Subject: Spindle cartridge for our small tilting rotary table

Hello,

We build a small tilting CNC rotary table. We want to buy its spindle, with worm wheel and main bearing, as a ready cartridge for new tables and as a spare. We need 600 a year at no more than €1,800 each. Fitters lower it in by hand, so 6 kg at most. A worn wheel must come off without disturbing the main bearing.

The spindle turns endlessly both ways, at up to 20 rpm and 30 N m, and must index within 30 arc-seconds; our control can store corrections. Play at the teeth must stay under 0.05 mm. Cutting brings 8,000 N of thrust and 200 N m of tilt. Our brake holds 205 N m. If it is left open, that torque reaches the worm, and nothing may shift. The gearing runs in oil; coolant splashes the nose. Operators must be able to read the angle by eye to 10 degrees.

The housing is fixed. Heights are from the tail-side face of the main bearing seat, which is 130 H7 and 16 mm deep:
- nose face: +45 mm; our seal runs on 105 mm diameter between +20 and +30
- home switch: -9, looking radially inwards. Once a turn it needs steel at least 1.5 mm nearer than its surroundings, for 0.15 s at full speed, settable to any angle
- worm: -25.2, 63 mm from the spindle axis; ZA, single start, right hand, module 1.75, 14.5 degrees, 21 mm pitch and 24.5 mm outside diameter
- our tail bearing 6010: -38 to -54
- our brake disc: -96, twelve M5 on a 40 mm circle

Customers' fixtures need a 60 H7 bore for 35 mm spigots, four M8 on a 75 mm circle, at least 12 mm deep, a 10 H7 pin hole 41 mm from the axis, midway between two threads, and a 25 mm passage right through.

Regards,
Table assembly

The designer's answer:

**What the housing leaves open**

The housing settles most of the outline. The spindle is 45 + 96 = 141 mm long. The worm's pitch radius of 10.5 mm at 63 mm centres leaves a wheel of 105 mm pitch diameter, and module 1.75 makes that 60 teeth, or 6 degrees for each turn of the worm. Still open are the bearing in its 16 mm seat, the way the wheel is fixed, the wheel's material and the home signal.

Two load cases matter. In feed, 30 N m is 30 / 0.0525 = 570 N on the teeth. With the brake left open, 205 N m is 3,900 N.

**One bearing in 16 mm**

The main bearing carries thrust, radial load and 200 N m of tilt. A pair of angular contact bearings would do it, but even the slim 718 series with a 90 mm bore is 13 mm wide, so a pair takes 26 mm. Leaving the tilt to the tail bearing would let its clearance show at the work. I choose a crossed roller bearing, 90 x 130 x 16 mm, bought with its preload.

It has 32 rollers of 8 mm on a 55.6 mm radius, and half of them face each direction of thrust. Thrust gives 8,000 / (16 x 0.707) = 710 N a roller. Tilt adds 4 x 200,000 / (16 x 111 x 0.707) = 640 N on the worst one. If a side force at the nose face causes that tilt, it is 200 / 0.037 = 5,400 N and adds up to 4 x 5,400 / (16 x 0.707) = 1,910 N. That is 3,260 N on 7.2 mm of contact, or about 2,000 MPa before preload, where rolling bearings stand about 4,000 MPa at rest.

An interference fit would change the bought preload. So the seat is ground to each ring's measured bore, with at most 0.005 mm of play, and the ring is held by clamping its faces.

**Wheel and ring under the same screws**

Cutting the teeth on the spindle itself would save a joint, but a worn wheel would then scrap the spindle. A ring nut behind a loose wheel has no room: the wheel's back face is at -36 and the tail bearing starts at -38. So six M6 x 25 screws go through the wheel into the spindle's 86 mm flange, with their heads sunk 1 mm below the wheel's back face.

The wheel has a hub 13.5 mm high that presses on the bearing's inner ring and pushes it against the spindle's shoulder. For the whole preload to reach the ring, the wheel stays 0.5 mm clear of the flange, and the bearing seat stops 1 mm inside the ring.

At 8 N m each screw gives about 7 kN, 42 kN together. With a friction of 0.12 that is 5,040 N, acting at about 48 mm radius. The worm pushes on one side only, so the joint sees a side force as well as a torque. Adding both in full, it holds 5,040 / (1 + 52.5/48) = 2,400 N at the teeth, or 126 N m. That is four times the feed torque but short of 205 N m.

Two 6 mm dowels on the 72 mm screw circle cover the rest. If they carried everything, the worse one would see 205/0.072 + 3,900/2 = 4,800 N, or 170 MPa of shear, which a hardened pin stands. They are a press fit in both pieces, so there is no play to take up. They have pulling threads, and the wheel has two M6 jacking threads that push against the flange.

**Teeth that survive an open brake**

Bronze is the usual wheel material. Take 3,900 N at the tip of one tooth that is 3.9 mm high, about 3.6 mm thick at the root and loaded over 15 mm of its width. The bending stress is 6 x 3,900 x 3.9 / (15 x 3.6²) = 470 MPa. Cast tin bronze yields at roughly 150 MPa. I use nitriding steel 41CrAlMo7, tempered to about 36 HRC (some 1,100 MPa), with a hard skin 0.1 mm deep for the sliding, which reaches 1.3 m/s at the worm.

Plain helical teeth would be cheaper to cut, but they touch the worm at a point, and the thin skin would carry the overload there. The teeth are therefore throated and wrap the worm. Their bottoms run out at the 112 mm rim 10.6 mm either side of the worm's axis, and the 22.5 mm width holds that.

The wheel is turned from tempered bar. Its bore and hub face are ground, and the teeth are cut from those faces. We mill them on five axes, which takes 8 hours a wheel. They are lapped to 0.04 mm of backlash and then ion nitrided.

**A home signal at any angle**

A dog screwed to the wheel could only stand at fixed angles. Instead a collar turns on the wheel's hub, between the wheel's face and the bearing, and three M5 set screws lock it. It is 12 mm high and stays 1.5 mm clear of the bearing's standing ring.

Machining collar and dog in one would mean milling a 2 mm rim away all round except for 25 mm. The price aim decides against that: the collar is turned from S355 tube and the dog is a rolled strip of 2 mm S235, tacked on at both ends. The worm limits the dog's thickness. Its lower outer edge, at 58 mm radius, passes 0.47 mm from the worm's tip; 3 mm strip would leave 0.1 mm.

**Nose and tail**

The spindle is 42CrMo4, nitrided because a seal runs on the nose, and ground on its seats. Each ground shoulder has a relief 3 mm wide for the grinding wheel to run out. At 600 a year, forging dies don't pay, so it is turned from sawn bar.

The passage is 30 mm. Compared with 25 mm that saves 0.17 kg, and it leaves 2.5 mm of metal on both sides of the brake disc's M5 threads. The brake's 205 N m gives only 12 MPa of shear at the circlip groove. The tail bearing sits against a shoulder 2 mm beyond the wheel, so it never touches the wheel. A scale is engraved round the nose above the seal's track, with a mark every 5 degrees and a longer one every 10. Marks alone would have to be counted from the pin hole, so figures 3 mm high stand every 30 degrees in the 4 mm between the long marks and the nose's chamfer.

**Putting it together**

1. Tack the dog to the collar with both lying on one plate, and slip the collar over the wheel's hub. It can't go on later.
2. Pass the bearing over the tail up to the shoulder, then the wheel onto its 56 mm pilot.
3. Clock the teeth to 0.005 mm of run-out within the pilot's 0.01 mm of play, and tighten the screws crosswise.
4. Cover the bearing, ream and hone the dowel holes through both pieces, and press the dowels in.
5. Turn the dog to its angle and lock the set screws.

**Against the brief**

One change called for below is not yet in the model: it still has the wheel clamping the bearing's inner ring, with no ring nut and no seat on the flange's face.

- Price: not costed. Sawn bar, the bought preloaded bearing and the strip dog serve it. The milling works against it: 600 wheels need 4,800 machine hours a year. Whether €1,800 is kept must be worked out before release, from the bearing's price and the 8 hours a wheel.
- Mass: met, 5.43 of the 6 kg allowed, so no lifting thread is needed.
- Wheel change: missed. The bearing stays on the spindle, but its inner ring is unclamped until the next wheel is tight. The price of fitted dowels is that a new wheel must be clocked and reamed with its spindle for oversize pins. Before release the inner ring must get its own ring nut on the spindle's flange, and the wheel a seat on the flange's face. That face lies at a smaller radius, so the screws' grip has to be worked out again. The nut, its lock and the run-out of its thread also have to share the 13.5 mm between wheel and bearing with the hub that carries the collar.
- 20 rpm and 30 N m, endless: the strength is there, as the joint holds 126 N m and the teeth see 470 x 30 / 205 = 69 MPa, and nothing stops the rotation. Wear and heat of the steel pair are to be tested.
- 30 arc-seconds: to be tested. It is 0.008 mm on a flank, while milled teeth are only assured to 0.05 to 0.1 mm before lapping. Every wheel must be measured and its errors stored in the control. The play at the teeth is another 160 arc-seconds, so the control must always approach from the same side.
- Play at the teeth: 0.04 mm by design at 63 mm centres, to be measured on each wheel. Centres 0.02 mm too wide would use up the 0.01 mm left below the limit, and wear draws on it too. The tolerances of the housing and the worm must be asked for before release.
- Thrust and tilt: met, at about 2,000 MPa on the worst roller before preload. Reaching 4,000 MPa takes about four times the load, more than preload and the worm's push add.
- 205 N m: met by calculation, but only with the dowels. They see 170 MPa, and the teeth 470 MPa in steel of some 1,100 MPa.
- Oil and coolant: the gearing's steel stands oil, but the rollers' supply isn't shown. The 1.75 mm gap between the bearing's rings is open to the gearing, and the outer ring has a groove and radial holes. Whether the housing has a duct to feed them must be asked. Coolant is to be tested, as the nose is bare steel and must be kept oiled.
- Reading by eye: met. The marks are 5 degrees apart, and every long one either carries a figure or stands next to one that does. The housing needs a fixed line to read them against.
- Home signal: met. The dog stands 2 mm proud (1.5 mm needed) and passes in 25.4 / 121 = 0.21 s (0.15 s needed), at any angle. Its 0.47 mm from the worm is tight, so the fitter must check it.
- Housing and fixture interfaces: met. The nose is plain from +17 to +35 for the seal, the 6010 sits from -38 to -54 and the brake face is at -96. The bore is 40 mm deep, the M8 threads 16 mm, and the passage is 30 mm. The worm must be out while the cartridge is lowered in, as the wheel's rim reaches 5 mm past the worm's tip.

design.py (build123d, millimetres) builds the pieces and their assembly, and ends with product, the parts list, where each made piece names the folder of its shop programs. Its other words: bodies: what moves as one, the first standing still; joins: how the copies of a body hold; joints: a tree, each at 0 in the pose drawn; order: each copy with the way it comes from, and how far; show: about six seconds of the product at work; stands: false if it is held, hung or bolted down; mounted: what a wall, door or bench holds; part_of: the larger machine; carries: the load of its use; yearly: how many are made in a year; spec: the ratings, loads, sizes and flows of such a product; tolerances: datums, sizes and fits that matter, by piece.

FILE: design.py
"""Spindle cartridge of a CNC rotary table: graduated nose, crossed roller bearing, worm wheel, set collar with home dog."""
from math import acos, atan2, cos, degrees, hypot, pi, radians, sin, sqrt, tan

from build123d import *


EDGE = 0.5  # usual chamfer
RELIEF_W, RELIEF_DEPTH = 3, 0.4  # run-out for the grinding wheel

# Nose
NOSE_D, NOSE_H, NOSE_CHAMFER = 105, 28, 1
BORE_D, MOUTH_D, MOUTH_H = 60, 63, 2.5  # centring bore 60 H7
BORE_DEPTH, THROUGH_D = 40, 30
FIXTURE_N, FIXTURE_PCD, FIXTURE_START, FIXTURE_M, FIXTURE_SINK = 4, 75, 45, 8, 9.2  # M8, ISO 261
FIXTURE_TAP, FIXTURE_CORE, FIXTURE_DRILL = 16, 6.8, 20
PIN_D, PIN_R, PIN_ANGLE, PIN_SINK = 10, 41, 270, 11.2  # timing pin hole 10 H7
PIN_DEPTH, PIN_CORE, PIN_DRILL = 15, 9.8, 17
TICK_STEP, TICK_FOOT, TICK_LONG, TICK_SHORT, TICK_DEPTH = 5, 9.5, 4.5, 3, 0.35  # 60 degree vee
FIGURE_STEP, FIGURE_H, FIGURE_PITCH, FIGURE_STROKE, FIGURE_DEPTH = 30, 3, 2.3, 0.4, 0.3
FIGURE_MID = 3  # below the nose face, between the long marks and the chamfer
FIGURE_CELL = (FIGURE_H - FIGURE_STROKE) / 2
# Each digit is cut in up to seven straight strokes, placed here in cells from its middle
STROKES = {"a": (0, 1), "b": (0.5, 0.5), "c": (0.5, -0.5), "d": (0, -1), "e": (-0.5, -0.5), "f": (-0.5, 0.5), "g": (0, 0)}
DIGITS = ["abcdef", "bc", "abdeg", "abcdg", "bcfg", "acdfg", "acdefg", "abc", "abcdefg", "abcdfg"]

# Crossed roller bearing 90 x 130 x 16
BEARING_BORE = 90
BEARING_D, BEARING_W, BEARING_CORNER = 130, 16, 1
INNER_D, OUTER_BORE = 109.5, 113
OIL_GROOVE_W, OIL_GROOVE_DEPTH, OIL_HOLE_D = 3.5, 0.6, 2
PLUG_D, PLUG_PIN_D, PLUG_PIN_R, SEAM = 10, 2.5, 62.5, 0.2
ROLLERS, ROLLER_D, ROLLER_L = 32, 8, 7.7
SEPARATOR_W, SEPARATOR_T = 7.4, 4
RACE_R = (INNER_D + OUTER_BORE) / 4

# Collar and dog: the collar lies on the wheel and turns on its hub until the set screws lock it
COLLAR_D, COLLAR_CHAMFER = 112, 0.3
COLLAR_BORE, COLLAR_H, COLLAR_PLAY = 100, 12, 0.1
SET_M, SET_KEY, SET_SINK, SET_Z = 5, 2.5, 5.4, 4.8
SET_N, SET_L, SET_CORE, SET_SOCKET = 3, 6, 4.2, 3
DOG_L, DOG_H, DOG_T = 25, 9, 2  # flush with the collar's back face, where it clears the worm

# Worm wheel, for a single-start right-hand worm of form ZA (DIN 3975)
WHEEL_D, WHEEL_W, MESH_H, BACK_CHAMFER, RIM_CHAMFER = 112, 22.5, 10.8, 0.4, 0.8  # MESH_H: from the back face to the worm's axis
TEETH, MODULE, PRESSURE_ANGLE, ROOT_FILLET = 60, 1.75, 14.5, 0.6
WORM_D, BACKLASH, CROWN = 21, 0.04, 0.005  # as lapped; the crown eases the teeth's ends, where the oil enters
WHEEL_BORE, HUB_BORE, HUB_H = 56, 87, 13.5  # the hub clamps the bearing's inner ring
HUB_D = COLLAR_BORE - COLLAR_PLAY
PITCH_R = TEETH * MODULE / 2
CENTRES = PITCH_R + WORM_D / 2
THROAT_R, ROOT_ARC_R = WORM_D / 2 - MODULE, WORM_D / 2 + 1.25 * MODULE
SCREW_N, SCREW_PCD, SCREW_M, SCREW_L, HEAD_D, SCREW_KEY, SOCKET_DEPTH = 6, 72, 6, 25, 10, 5, 3.3
SCREW_CLEAR, COUNTERBORE_D, COUNTERBORE_H = 6.6, 11, 7
SCREW_TAP, SCREW_CORE, SCREW_DRILL, SCREW_SINK = 11, 5, 14, 6.8
JACK_N, JACK_START = 2, 30  # M6 threads that jack the wheel off
DOWEL_N, DOWEL_D, DOWEL_L, DOWEL_ANGLE = 2, 6, 20, 90
DOWEL_OVER, DOWEL_CORE, DOWEL_REAM = 0.01, 5.8, 5.95  # m6: tight in wheel and spindle, which are reamed and honed together
DOWEL_SEAT = DOWEL_L / 2  # down to the floor of the spindle's hole; the pin's flat lets the air out
PULL_M, PULL_PITCH, PULL_DEPTH = 4, 0.7, 6  # the dowel's pulling thread, ISO 8735

# Shaft
TAIL_D, TAIL_L = 50, 60
JOURNAL_L, TAIL_BEARING_W = 58, 16  # 50 h6 for the table's bearing 6010, between the pilot's shoulder and a circlip
CLIP_D, CLIP_W = 47, 2.15  # groove for a circlip DIN 471 50 x 2
BRAKE_N, BRAKE_PCD, BRAKE_M = 12, 40, 5  # M5, ISO 261, for the table's brake disc
BRAKE_TAP, BRAKE_CORE, BRAKE_DRILL, BRAKE_SINK = 10, 4.2, 13, 5.6
SEAT_PLAY = 0.005  # at most: ground to the ring's measured bore, so that its preload stays as bought
PILOT_PLAY = 0.01  # the wheel is clocked true within it
SEAT_D, PILOT_D = BEARING_BORE - SEAT_PLAY, WHEEL_BORE - PILOT_PLAY
SHOULDER_D, SHOULDER_H, SEAT_L = 101, 1, 15  # the seat ends inside the ring, so that the hub clamps it
FLANGE_D, FLANGE_GAP = 86, 0.5  # the wheel stays clear of the flange that it is screwed to
LEAD_IN, PILOT_LEAD = 1, 0.2  # lead-in cones

# Heights above the tail's end
CLIP_Z = JOURNAL_L - TAIL_BEARING_W - CLIP_W
WHEEL_TOP = TAIL_L + WHEEL_W
FLANGE_Z = WHEEL_TOP + FLANGE_GAP
BEARING_Z = WHEEL_TOP + HUB_H
SHOULDER_Z = BEARING_Z + BEARING_W
SEAT_Z = SHOULDER_Z - SEAT_L
NOSE_Z = SHOULDER_Z + SHOULDER_H
LENGTH = NOSE_Z + NOSE_H
FLOOR_Z = LENGTH - BORE_DEPTH

# Angles about the axis: scale zero, oil hole, filling plug, first set screw, middle of the dog, first tooth gap
ZERO_AT, OIL_AT, PLUG_AT, SET_AT, DOG_AT, GAP_START = -54.5, -74.5, -161.5, -108.5, -73, 3.5

# Turned outlines as (radius, height)
SHAFT_LINE = [(TAIL_D / 2 - EDGE, 0), (TAIL_D / 2, EDGE), (TAIL_D / 2, JOURNAL_L),
              (PILOT_D / 2 - PILOT_LEAD, JOURNAL_L), (PILOT_D / 2, JOURNAL_L + LEAD_IN), (PILOT_D / 2, FLANGE_Z),
              (FLANGE_D / 2 - EDGE, FLANGE_Z), (FLANGE_D / 2, FLANGE_Z + EDGE), (FLANGE_D / 2, SEAT_Z),
              (SEAT_D / 2 - EDGE, SEAT_Z), (SEAT_D / 2, SEAT_Z + LEAD_IN), (SEAT_D / 2, SHOULDER_Z),
              (SHOULDER_D / 2, SHOULDER_Z), (SHOULDER_D / 2, NOSE_Z), (NOSE_D / 2, NOSE_Z)]
NOSE_LINE = [(NOSE_D / 2 - NOSE_CHAMFER, LENGTH), (NOSE_D / 2, LENGTH - NOSE_CHAMFER)]
BORE_LINE = [(MOUTH_D / 2, LENGTH), (BORE_D / 2, LENGTH - MOUTH_H), (BORE_D / 2, FLOOR_Z),
             (THROUGH_D / 2 + EDGE, FLOOR_Z), (THROUGH_D / 2, FLOOR_Z - EDGE)]
TAIL_MOUTH_LINE = [(THROUGH_D / 2 + EDGE, 0), (THROUGH_D / 2, EDGE)]
HUB_TOP = WHEEL_W + HUB_H
RIM_LINE = [(HUB_D / 2 - EDGE, HUB_TOP), (HUB_D / 2, HUB_TOP - EDGE), (HUB_D / 2, WHEEL_W),
            (WHEEL_D / 2 - RIM_CHAMFER, WHEEL_W), (WHEEL_D / 2, WHEEL_W - RIM_CHAMFER),
            (WHEEL_D / 2, BACK_CHAMFER), (WHEEL_D / 2 - BACK_CHAMFER, 0)]
RECESS_LINE = [(HUB_BORE / 2 + EDGE, HUB_TOP), (HUB_BORE / 2, HUB_TOP - EDGE), (HUB_BORE / 2, WHEEL_W),
               (WHEEL_BORE / 2 + EDGE, WHEEL_W), (WHEEL_BORE / 2, WHEEL_W - EDGE), (WHEEL_BORE / 2, EDGE), (WHEEL_BORE / 2 + EDGE, 0)]


def make_spindle():
    with BuildPart() as spindle:
        with BuildSketch(Plane.XZ):
            Polygon(*SHAFT_LINE, *NOSE_LINE[::-1], *BORE_LINE, *TAIL_MOUTH_LINE[::-1], align=None)
            with Locations((TAIL_D / 2, JOURNAL_L), (PILOT_D / 2, FLANGE_Z), (SEAT_D / 2, SHOULDER_Z), (BORE_D / 2, FLOOR_Z + RELIEF_W)):
                Rectangle(2 * RELIEF_DEPTH, RELIEF_W, align=(Align.CENTER, Align.MAX), mode=Mode.SUBTRACT)
            with Locations((CLIP_D / 2, CLIP_Z)):
                Rectangle(TAIL_D - CLIP_D, CLIP_W, align=Align.MIN, mode=Mode.SUBTRACT)
        revolve(axis=Axis.Z)
        # Fixture threads and timing pin hole
        with Locations((0, 0, LENGTH)):
            with PolarLocations(FIXTURE_PCD / 2, FIXTURE_N, FIXTURE_START):
                CounterSinkHole(FIXTURE_M / 2, FIXTURE_SINK / 2, FIXTURE_TAP, 90)
                Hole(FIXTURE_CORE / 2, FIXTURE_DRILL)
            with PolarLocations(PIN_R, 1, PIN_ANGLE):
                CounterSinkHole(PIN_D / 2, PIN_SINK / 2, PIN_DEPTH, 90)
                Hole(PIN_CORE / 2, PIN_DRILL)
        # Threads and dowel holes for the wheel, threads for the brake disc
        up = (Align.CENTER, Align.CENTER, Align.MIN)
        for z, pcd, count, start, d, depth, core, drill, sink in (
                (FLANGE_Z, SCREW_PCD, SCREW_N, 0, SCREW_M, SCREW_TAP, SCREW_CORE, SCREW_DRILL, SCREW_SINK),
                (FLANGE_Z, SCREW_PCD, DOWEL_N, DOWEL_ANGLE, DOWEL_D, DOWEL_SEAT, DOWEL_CORE, DOWEL_SEAT, SCREW_SINK),
                (0, BRAKE_PCD, BRAKE_N, 0, BRAKE_M, BRAKE_TAP, BRAKE_CORE, BRAKE_DRILL, BRAKE_SINK)):
            with Locations((0, 0, z)), PolarLocations(pcd / 2, count, start):
                Cylinder(core / 2, drill, align=up, mode=Mode.SUBTRACT)
                Cylinder(d / 2, depth, align=up, mode=Mode.SUBTRACT)
                Cone(sink / 2, 0, sink / 2, align=up, mode=Mode.SUBTRACT)
        # Engraved scale
        for length, start in ((TICK_LONG, 0), (TICK_SHORT, TICK_STEP)):
            with BuildSketch(Plane.XY.offset(LENGTH - TICK_FOOT)):
                with PolarLocations(NOSE_D / 2, 180 // TICK_STEP, start):
                    RegularPolygon(TICK_DEPTH, 3, rotation=180)
            extrude(amount=length, mode=Mode.SUBTRACT)
        # Engraved figures, upright with the nose face up
        flat = (FIGURE_CELL + FIGURE_STROKE, FIGURE_STROKE)
        for angle in range(0, 360, FIGURE_STEP):
            figure = str(angle)
            with BuildSketch(Plane.YZ.rotated((0, 0, angle)).offset(NOSE_D / 2 - FIGURE_DEPTH)):
                for k, digit in enumerate(figure):
                    middle = (k - (len(figure) - 1) / 2) * FIGURE_PITCH
                    for stroke in DIGITS[int(digit)]:
                        x, y = STROKES[stroke]
                        with Locations((middle + x * FIGURE_CELL, LENGTH - FIGURE_MID + y * FIGURE_CELL)):
                            Rectangle(*(flat if x == 0 else flat[::-1]))
            extrude(amount=1, mode=Mode.SUBTRACT)
    return spindle.part


def half_thread(r):
    """Half the width of the thread that generates the teeth, r from its axis: the worm's, with the backlash and a rounded tip."""
    lean = radians(PRESSURE_ANGLE)
    straight = pi * MODULE / 4 + BACKLASH / 2 - (r - WORM_D / 2) * tan(lean)
    rise = min(ROOT_FILLET, max(ROOT_FILLET * sin(lean), r - ROOT_ARC_R + ROOT_FILLET))
    return straight + rise * tan(lean) - ROOT_FILLET / cos(lean) + sqrt(ROOT_FILLET**2 - rise**2)


def flank_point(r, z, side):
    """The tooth flank at radius r, z from the worm's axis: as far as the thread reaches while it rolls through the gap."""
    reach = acos(min(1, (CENTRES - sqrt(ROOT_ARC_R**2 - z**2)) / r))
    angles = []
    for roll in (reach * k / 100 for k in range(-100, 101)):
        to_worm = CENTRES - r * cos(roll)
        lead = MODULE / 2 * atan2(z, to_worm)
        half_gap = half_thread(hypot(to_worm, z)) + CROWN * (z / MESH_H) ** 2
        angles.append(roll + (side * half_gap + lead - r * sin(roll)) / PITCH_R)
    angle = max(angles) if side > 0 else min(angles)
    return Vector(r * cos(angle), r * sin(angle))


def tooth_gap():
    """One throated gap, lofted through its sections across the wheel's width."""
    steps = [k / 20 for k in range(21)]
    with BuildPart() as gap:
        for z in (ROOT_ARC_R * sin(radians(wrap)) for wrap in range(-60, 61, 6)):
            root = CENTRES - sqrt(ROOT_ARC_R**2 - z**2)
            radii = [root + (WHEEL_D / 2 + MODULE - root) * step**2 for step in steps]
            left, right = ([flank_point(r, z, side) for r in radii] for side in (-1, 1))
            with BuildSketch(Plane.XY.offset(MESH_H + z)):
                with BuildLine():
                    add([Edge.make_spline(flank, parameters=steps) for flank in (left, right)])
                    Line(left[0], right[0])
                    Line(left[-1], right[-1])
                make_face()
        loft()
    return gap.part


def make_worm_wheel():
    gap = tooth_gap()
    with BuildPart() as wheel:
        with BuildSketch(Plane.XZ):
            Polygon(*RIM_LINE[::-1], *RECESS_LINE, align=None)
            with Locations((CENTRES, MESH_H)):
                Circle(THROAT_R, mode=Mode.SUBTRACT)
        revolve(axis=Axis.Z)
        # Screw holes, jacking threads and dowel holes
        for count, start, d in ((SCREW_N, 0, SCREW_CLEAR), (JACK_N, JACK_START, SCREW_M), (DOWEL_N, DOWEL_ANGLE, DOWEL_D)):
            with PolarLocations(SCREW_PCD / 2, count, start), Locations(Rot(180, 0, 0)):
                CounterBoreHole(d / 2, COUNTERBORE_D / 2, COUNTERBORE_H)
        with Locations((0, 0, COUNTERBORE_H)), PolarLocations(SCREW_PCD / 2, DOWEL_N, DOWEL_ANGLE):
            Cone(SCREW_SINK / 2, 0, SCREW_SINK / 2, align=(Align.CENTER, Align.CENTER, Align.MIN), mode=Mode.SUBTRACT)
        with PolarLocations(0, TEETH, GAP_START):
            add(gap, mode=Mode.SUBTRACT)
    return wheel.part


def make_collar():
    wall = (COLLAR_D - COLLAR_BORE) / 2
    with BuildPart() as collar:
        with BuildSketch(Plane.XZ) as section:
            with Locations((COLLAR_BORE / 2, 0)):
                Rectangle(wall, COLLAR_H, align=Align.MIN)
            chamfer(section.vertices(), COLLAR_CHAMFER)
        revolve(axis=Axis.Z)
        with PolarLocations(COLLAR_D / 2, SET_N), Locations(Location((0, 0, SET_Z), (0, 90, 0))):
            Hole(SET_M / 2, wall + 1)
            Cone(0, SET_SINK, SET_SINK, mode=Mode.SUBTRACT)
    return collar.part


def make_home_dog():
    arc = degrees(2 * DOG_L / (COLLAR_D + DOG_T))
    with BuildPart() as dog:
        with BuildSketch(Plane.XZ.rotated((0, 0, -arc / 2))):
            with Locations((COLLAR_D / 2, 0)):
                Rectangle(DOG_T, DOG_H, align=Align.MIN)
        revolve(axis=Axis.Z, revolution_arc=arc)
    return dog.part


def ring_section(bore, outside, bore_corner, outside_corner):
    """A bearing ring with its V raceway."""
    with BuildSketch() as section:
        with Locations((bore / 2, 0)):
            Rectangle((outside - bore) / 2, BEARING_W, align=(Align.MIN, Align.CENTER))
        fillet(section.vertices().group_by(Axis.X)[0], bore_corner)
        fillet(section.vertices().group_by(Axis.X)[-1], outside_corner)
        with Locations((RACE_R, 0)):
            Rectangle(ROLLER_D, ROLLER_D, rotation=45, mode=Mode.SUBTRACT)
    return section.sketch


def make_bearing_inner_ring():
    section = ring_section(BEARING_BORE, INNER_D, BEARING_CORNER, EDGE)
    with BuildPart() as ring:
        revolve(Plane.XZ * section, Axis.Z)
    return ring.part


def make_bearing_outer_ring():
    section = ring_section(OUTER_BORE, BEARING_D, EDGE, BEARING_CORNER)
    with BuildPart() as ring:
        with BuildSketch(Plane.XZ):
            add(section)
            with Locations(((BEARING_D - OIL_GROOVE_DEPTH) / 2, 0)):
                Trapezoid(OIL_GROOVE_W, OIL_GROOVE_DEPTH, 60, rotation=90, mode=Mode.SUBTRACT)
        revolve(axis=Axis.Z)
        Cylinder(OIL_HOLE_D / 2, BEARING_D, rotation=(0, 90, 0), mode=Mode.SUBTRACT)
        # The rollers' filling plug and its pin are drawn as seams on the ring
        with BuildSketch(Plane.YZ.rotated((0, 0, PLUG_AT - OIL_AT)).offset(BEARING_D / 2)):
            Circle(PLUG_D / 2 + SEAM)
            Circle(PLUG_D / 2, mode=Mode.SUBTRACT)
        extrude(amount=-1, mode=Mode.SUBTRACT)
        with Locations((0, 0, BEARING_W / 2)), PolarLocations(PLUG_PIN_R, 1, PLUG_AT - OIL_AT):
            Hole(PLUG_PIN_D / 2, SEAM)
    return ring.part


def make_bearing_roller():
    with BuildPart() as roller:
        Cylinder(ROLLER_D / 2, ROLLER_L)
        chamfer(roller.edges().filter_by(GeomType.CIRCLE), EDGE / 2)
    return roller.part


def in_race(k):
    """The k-th place round the raceway; neighbours cross at right angles."""
    return Rot(0, 0, 360 * k / ROLLERS) * Pos(RACE_R, 0, 0) * Rot(0, 45 + 90 * (int(k) % 2), 0)


def make_bearing_separator():
    with BuildPart() as separator:
        Box(SEPARATOR_W, SEPARATOR_T, SEPARATOR_W)
        to_roller = pi * (RACE_R - ROLLER_D / 2) / ROLLERS
        with Locations(Pos(0, -to_roller, 0), Location((0, to_roller, 0), (0, 90, 0))):
            Cylinder(ROLLER_D / 2, ROLLER_D, mode=Mode.SUBTRACT)
    return separator.part


def make_wheel_screw():
    with BuildPart() as screw:
        Cylinder(SCREW_M / 2, SCREW_L, align=(Align.CENTER, Align.CENTER, Align.MAX))
        Cylinder(HEAD_D / 2, SCREW_M, align=(Align.CENTER, Align.CENTER, Align.MIN))
        with BuildSketch(Plane.XY.offset(SCREW_M)):
            RegularPolygon(SCREW_KEY / 2, 6, major_radius=False)
        extrude(amount=-SOCKET_DEPTH, mode=Mode.SUBTRACT)
    return screw.part


def make_set_screw():
    with BuildPart() as screw:
        Cylinder(SET_M / 2, SET_L, align=(Align.CENTER, Align.CENTER, Align.MAX))
        chamfer(screw.edges().filter_by(GeomType.CIRCLE), EDGE)
        with BuildSketch():
            RegularPolygon(SET_KEY / 2, 6, major_radius=False)
        extrude(amount=-SET_SOCKET, mode=Mode.SUBTRACT)
    return screw.part


def make_dowel():
    with BuildPart() as dowel:
        Cylinder((DOWEL_D + DOWEL_OVER) / 2, DOWEL_L, align=(Align.CENTER, Align.CENTER, Align.MIN))
        chamfer(dowel.edges().filter_by(GeomType.CIRCLE), EDGE)
        Cylinder(PULL_M / 2, PULL_DEPTH, align=(Align.CENTER, Align.CENTER, Align.MIN), mode=Mode.SUBTRACT)
    return dowel.part


SET_ANGLES = [SET_AT + 360 * k / SET_N for k in range(SET_N)]

if __name__ == "__main__":
    zero = Rot(0, 0, ZERO_AT)
    bearing = Location((0, 0, BEARING_Z + BEARING_W / 2), (0, 0, OIL_AT))
    radial = [Location((0, 0, WHEEL_TOP + SET_Z), (0, 0, a)) * Rot(0, 90, 0) for a in SET_ANGLES]
    screw_seat = Location((0, 0, TAIL_L + COUNTERBORE_H), (180, 0, 0))
    dowel_end = Pos(0, 0, FLANGE_Z + DOWEL_SEAT - DOWEL_L)
    roller, separator = make_bearing_roller(), make_bearing_separator()
    set_screw, screw, dowel = make_set_screw(), make_wheel_screw(), make_dowel()
    assembly = Compound(children=[
        zero * make_spindle(),  # Spindle-1
        bearing * make_bearing_outer_ring(),  # Bearing outer ring-1
        bearing * make_bearing_inner_ring(),  # Bearing inner ring-1
        *[bearing * in_race(k) * roller for k in range(ROLLERS)],  # Bearing roller
        *[bearing * in_race(k + 0.5) * separator for k in range(ROLLERS)],  # Bearing separator
        Location((0, 0, WHEEL_TOP), (0, 0, SET_AT)) * make_collar(),  # Collar-1
        Location((0, 0, WHEEL_TOP), (0, 0, DOG_AT)) * make_home_dog(),  # Home dog-1
        *[at * Pos(0, 0, HUB_D / 2 + SET_L) * set_screw for at in radial],  # Set screw
        zero * Pos(0, 0, TAIL_L) * make_worm_wheel(),  # Worm wheel-1
        *[zero * at * screw_seat * screw for at in PolarLocations(SCREW_PCD / 2, SCREW_N)],  # Wheel screw
        *[zero * at * dowel_end * dowel for at in PolarLocations(SCREW_PCD / 2, DOWEL_N, DOWEL_ANGLE)],  # Dowel
    ])


def copies(name, count):
    return [f"{name}-{k + 1}" for k in range(count)]


def dowel_fits(z):
    return [{"at": [at.position.X, at.position.Y, z], "size": [-0.008, 0]} for at in PolarLocations(SCREW_PCD / 2, DOWEL_N, DOWEL_ANGLE)]


BEARING = f"crossed roller bearing {BEARING_BORE} x {BEARING_D} x {BEARING_W}, preloaded"
ROLLER_SET = copies("Bearing roller", ROLLERS) + copies("Bearing separator", ROLLERS)
FROM_TAIL = [0, 0, -1]
CLAMP_TORQUE = 205  # N m that the table's brake holds; the teeth bear as much

product = {
    "name": "Rotary table spindle with worm wheel",
    "yearly": 600,
    "part_of": "CNC rotary table",
    "stands": False,
    "mounted": ["Bearing outer ring-1"],
    "pieces": {
        "Spindle": {"folder": "spindle", "material": "alloy steel 42CrMo4", "finish": "steel"},
        "Worm wheel": {"folder": "worm_wheel", "material": "nitriding steel 41CrAlMo7", "finish": "blackened steel"},
        "Collar": {"folder": "collar", "material": "structural steel S355", "finish": "steel"},
        "Home dog": {"folder": "home_dog", "material": "mild steel S235", "finish": "steel"},
        "Bearing outer ring": {"bought": BEARING, "material": "bearing steel 100Cr6", "finish": "steel"},
        "Bearing inner ring": {"bought": BEARING, "material": "bearing steel 100Cr6", "finish": "steel"},
        "Bearing roller": {"bought": BEARING, "material": "bearing steel 100Cr6", "finish": "steel"},
        "Bearing separator": {"bought": BEARING, "material": "PA6", "finish": "#5a6c88 plastic"},
        "Set screw": {"bought": f"ISO4026 M{SET_M}x{SET_L}", "finish": "blackened steel"},
        "Wheel screw": {"bought": f"ISO4762 M{SCREW_M}x{SCREW_L}", "finish": "blackened steel"},  # class 12.9, 8 N m with thread locker: 7 kN each
        "Dowel": {"bought": f"hardened pull dowel pin ISO 8735 {DOWEL_D} m6 x {DOWEL_L}", "material": "bearing steel 100Cr6", "finish": "steel",
                  "threads": [{"male": False, "d": PULL_M, "pitch": PULL_PITCH, "from": [0, 0, 0], "to": [0, 0, PULL_DEPTH]}]},
    },
    "bodies": {
        "outer ring": ["Bearing outer ring-1"],
        "spindle": ["Spindle-1", "Bearing inner ring-1", "Collar-1", "Home dog-1", "Worm wheel-1", *copies("Dowel", DOWEL_N),
                    *copies("Set screw", SET_N), *copies("Wheel screw", SCREW_N)],
        "rollers": ROLLER_SET,
    },
    "joins": [
        ["Home dog-1", "Collar-1", "weld"],  # a TIG tack at each end, both lying on one plate; the beads are not drawn
        *[[pin, piece, "press"] for pin in copies("Dowel", DOWEL_N) for piece in ("Spindle-1", "Worm wheel-1")],  # pulled before the wheel comes off
    ],
    "tolerances": {
        "Spindle": {"features": [*dowel_fits(FLANGE_Z + DOWEL_SEAT / 2),
                                 {"at": [(TAIL_D + PILOT_D) / 4, 0, JOURNAL_L], "place": 0.05},
                                 {"at": [(TAIL_D + CLIP_D) / 4, 0, CLIP_Z], "place": 0.05}]},
        "Worm wheel": {"features": dowel_fits(WHEEL_W - DOWEL_SEAT / 2)},
        "together": [["Spindle", "Worm wheel"]],
    },
    "joints": [
        # Endless both ways; the table's worm and brake drive and hold it
        {"name": "index", "type": "hinge", "on": "outer ring", "moves": "spindle", "at": [0, 0, BEARING_Z + BEARING_W / 2], "axis": [0, 0, 1]},
        {"name": "orbit", "type": "hinge", "on": "outer ring", "moves": "rollers", "at": [0, 0, BEARING_Z + BEARING_W / 2], "axis": [0, 0, 1]},
    ],
    "order": [
        {"group": "collar", "steps": [{"put": ["Collar-1"]},
                                      {"put": ["Home dog-1"], "from": [cos(radians(DOG_AT)), sin(radians(DOG_AT)), 0], "travel": 20}]},
        {"group": "wheel", "steps": [{"put": ["Worm wheel-1"]}, {"put": ["@collar"], "from": [0, 0, 1], "travel": HUB_H + 5}]},
        {"put": ["Spindle-1"]},
        {"put": ["Bearing inner ring-1", "Bearing outer ring-1", *ROLLER_SET], "from": FROM_TAIL, "travel": SHOULDER_Z + 5},
        {"put": ["@wheel"], "from": FROM_TAIL, "travel": BEARING_Z + 5},
        # The teeth are clocked to 0.005 of run-out in the spindle's own bearing, then the screws clamp wheel and inner ring
        {"put": copies("Wheel screw", SCREW_N), "from": FROM_TAIL, "travel": BEARING_Z},
        # With the bearing covered, the dowel holes are reamed and honed through both pieces; the spindle stands on its nose for pressing
        {"put": copies("Dowel", DOWEL_N), "from": FROM_TAIL, "travel": BEARING_Z},
        # The dog is turned to its angle from the scale's zero and locked there, 1 N m with thread locker
        *[{"put": [f"Set screw-{k + 1}"], "from": [cos(radians(a)), sin(radians(a)), 0], "travel": 30} for k, a in enumerate(SET_ANGLES)],
    ],
    "show": [{"move": {"index": to, "orbit": to / 2}, "seconds": seconds, "steady": feeding}
             for to, seconds, feeding in ((90, 1, False), (180, 1, False), (540, 4, True))],
    "carries": [{"on": ["Spindle-1"], "newtons": 500}],
    "spec": {
        "size": [BEARING_D, BEARING_D, LENGTH],
        "grams": 5430,
        "mates": [["Spindle-1", f"M{FIXTURE_M}"], ["Spindle-1", f"PCD {FIXTURE_PCD}"], ["Spindle-1", "shaft seat 6010"],
                  ["Spindle-1", f"M{BRAKE_M}"], ["Spindle-1", f"PCD {BRAKE_PCD}"]],
        "loads": [{"on": "Spindle-1", "newtons": 8800, "way": [0, 0, -1], "at": [0, 0, LENGTH]},
                  {"on": "Spindle-1", "newtons": 5950, "way": [1, 0, 0], "at": [0, 0, LENGTH]},  # 220 N m of tilt at the bearing
                  {"joint": "index", "newton_metres": CLAMP_TORQUE},
                  {"on": "Worm wheel-1", "newtons": round(1000 * CLAMP_TORQUE / PITCH_R), "way": [1, 0, 0], "at": [0, -PITCH_R, TAIL_L + MESH_H]}],
        "work": [{"drive": "index", "by": "motor", "out": "index", "travel": 360, "newtons": 36000}],
    },
}
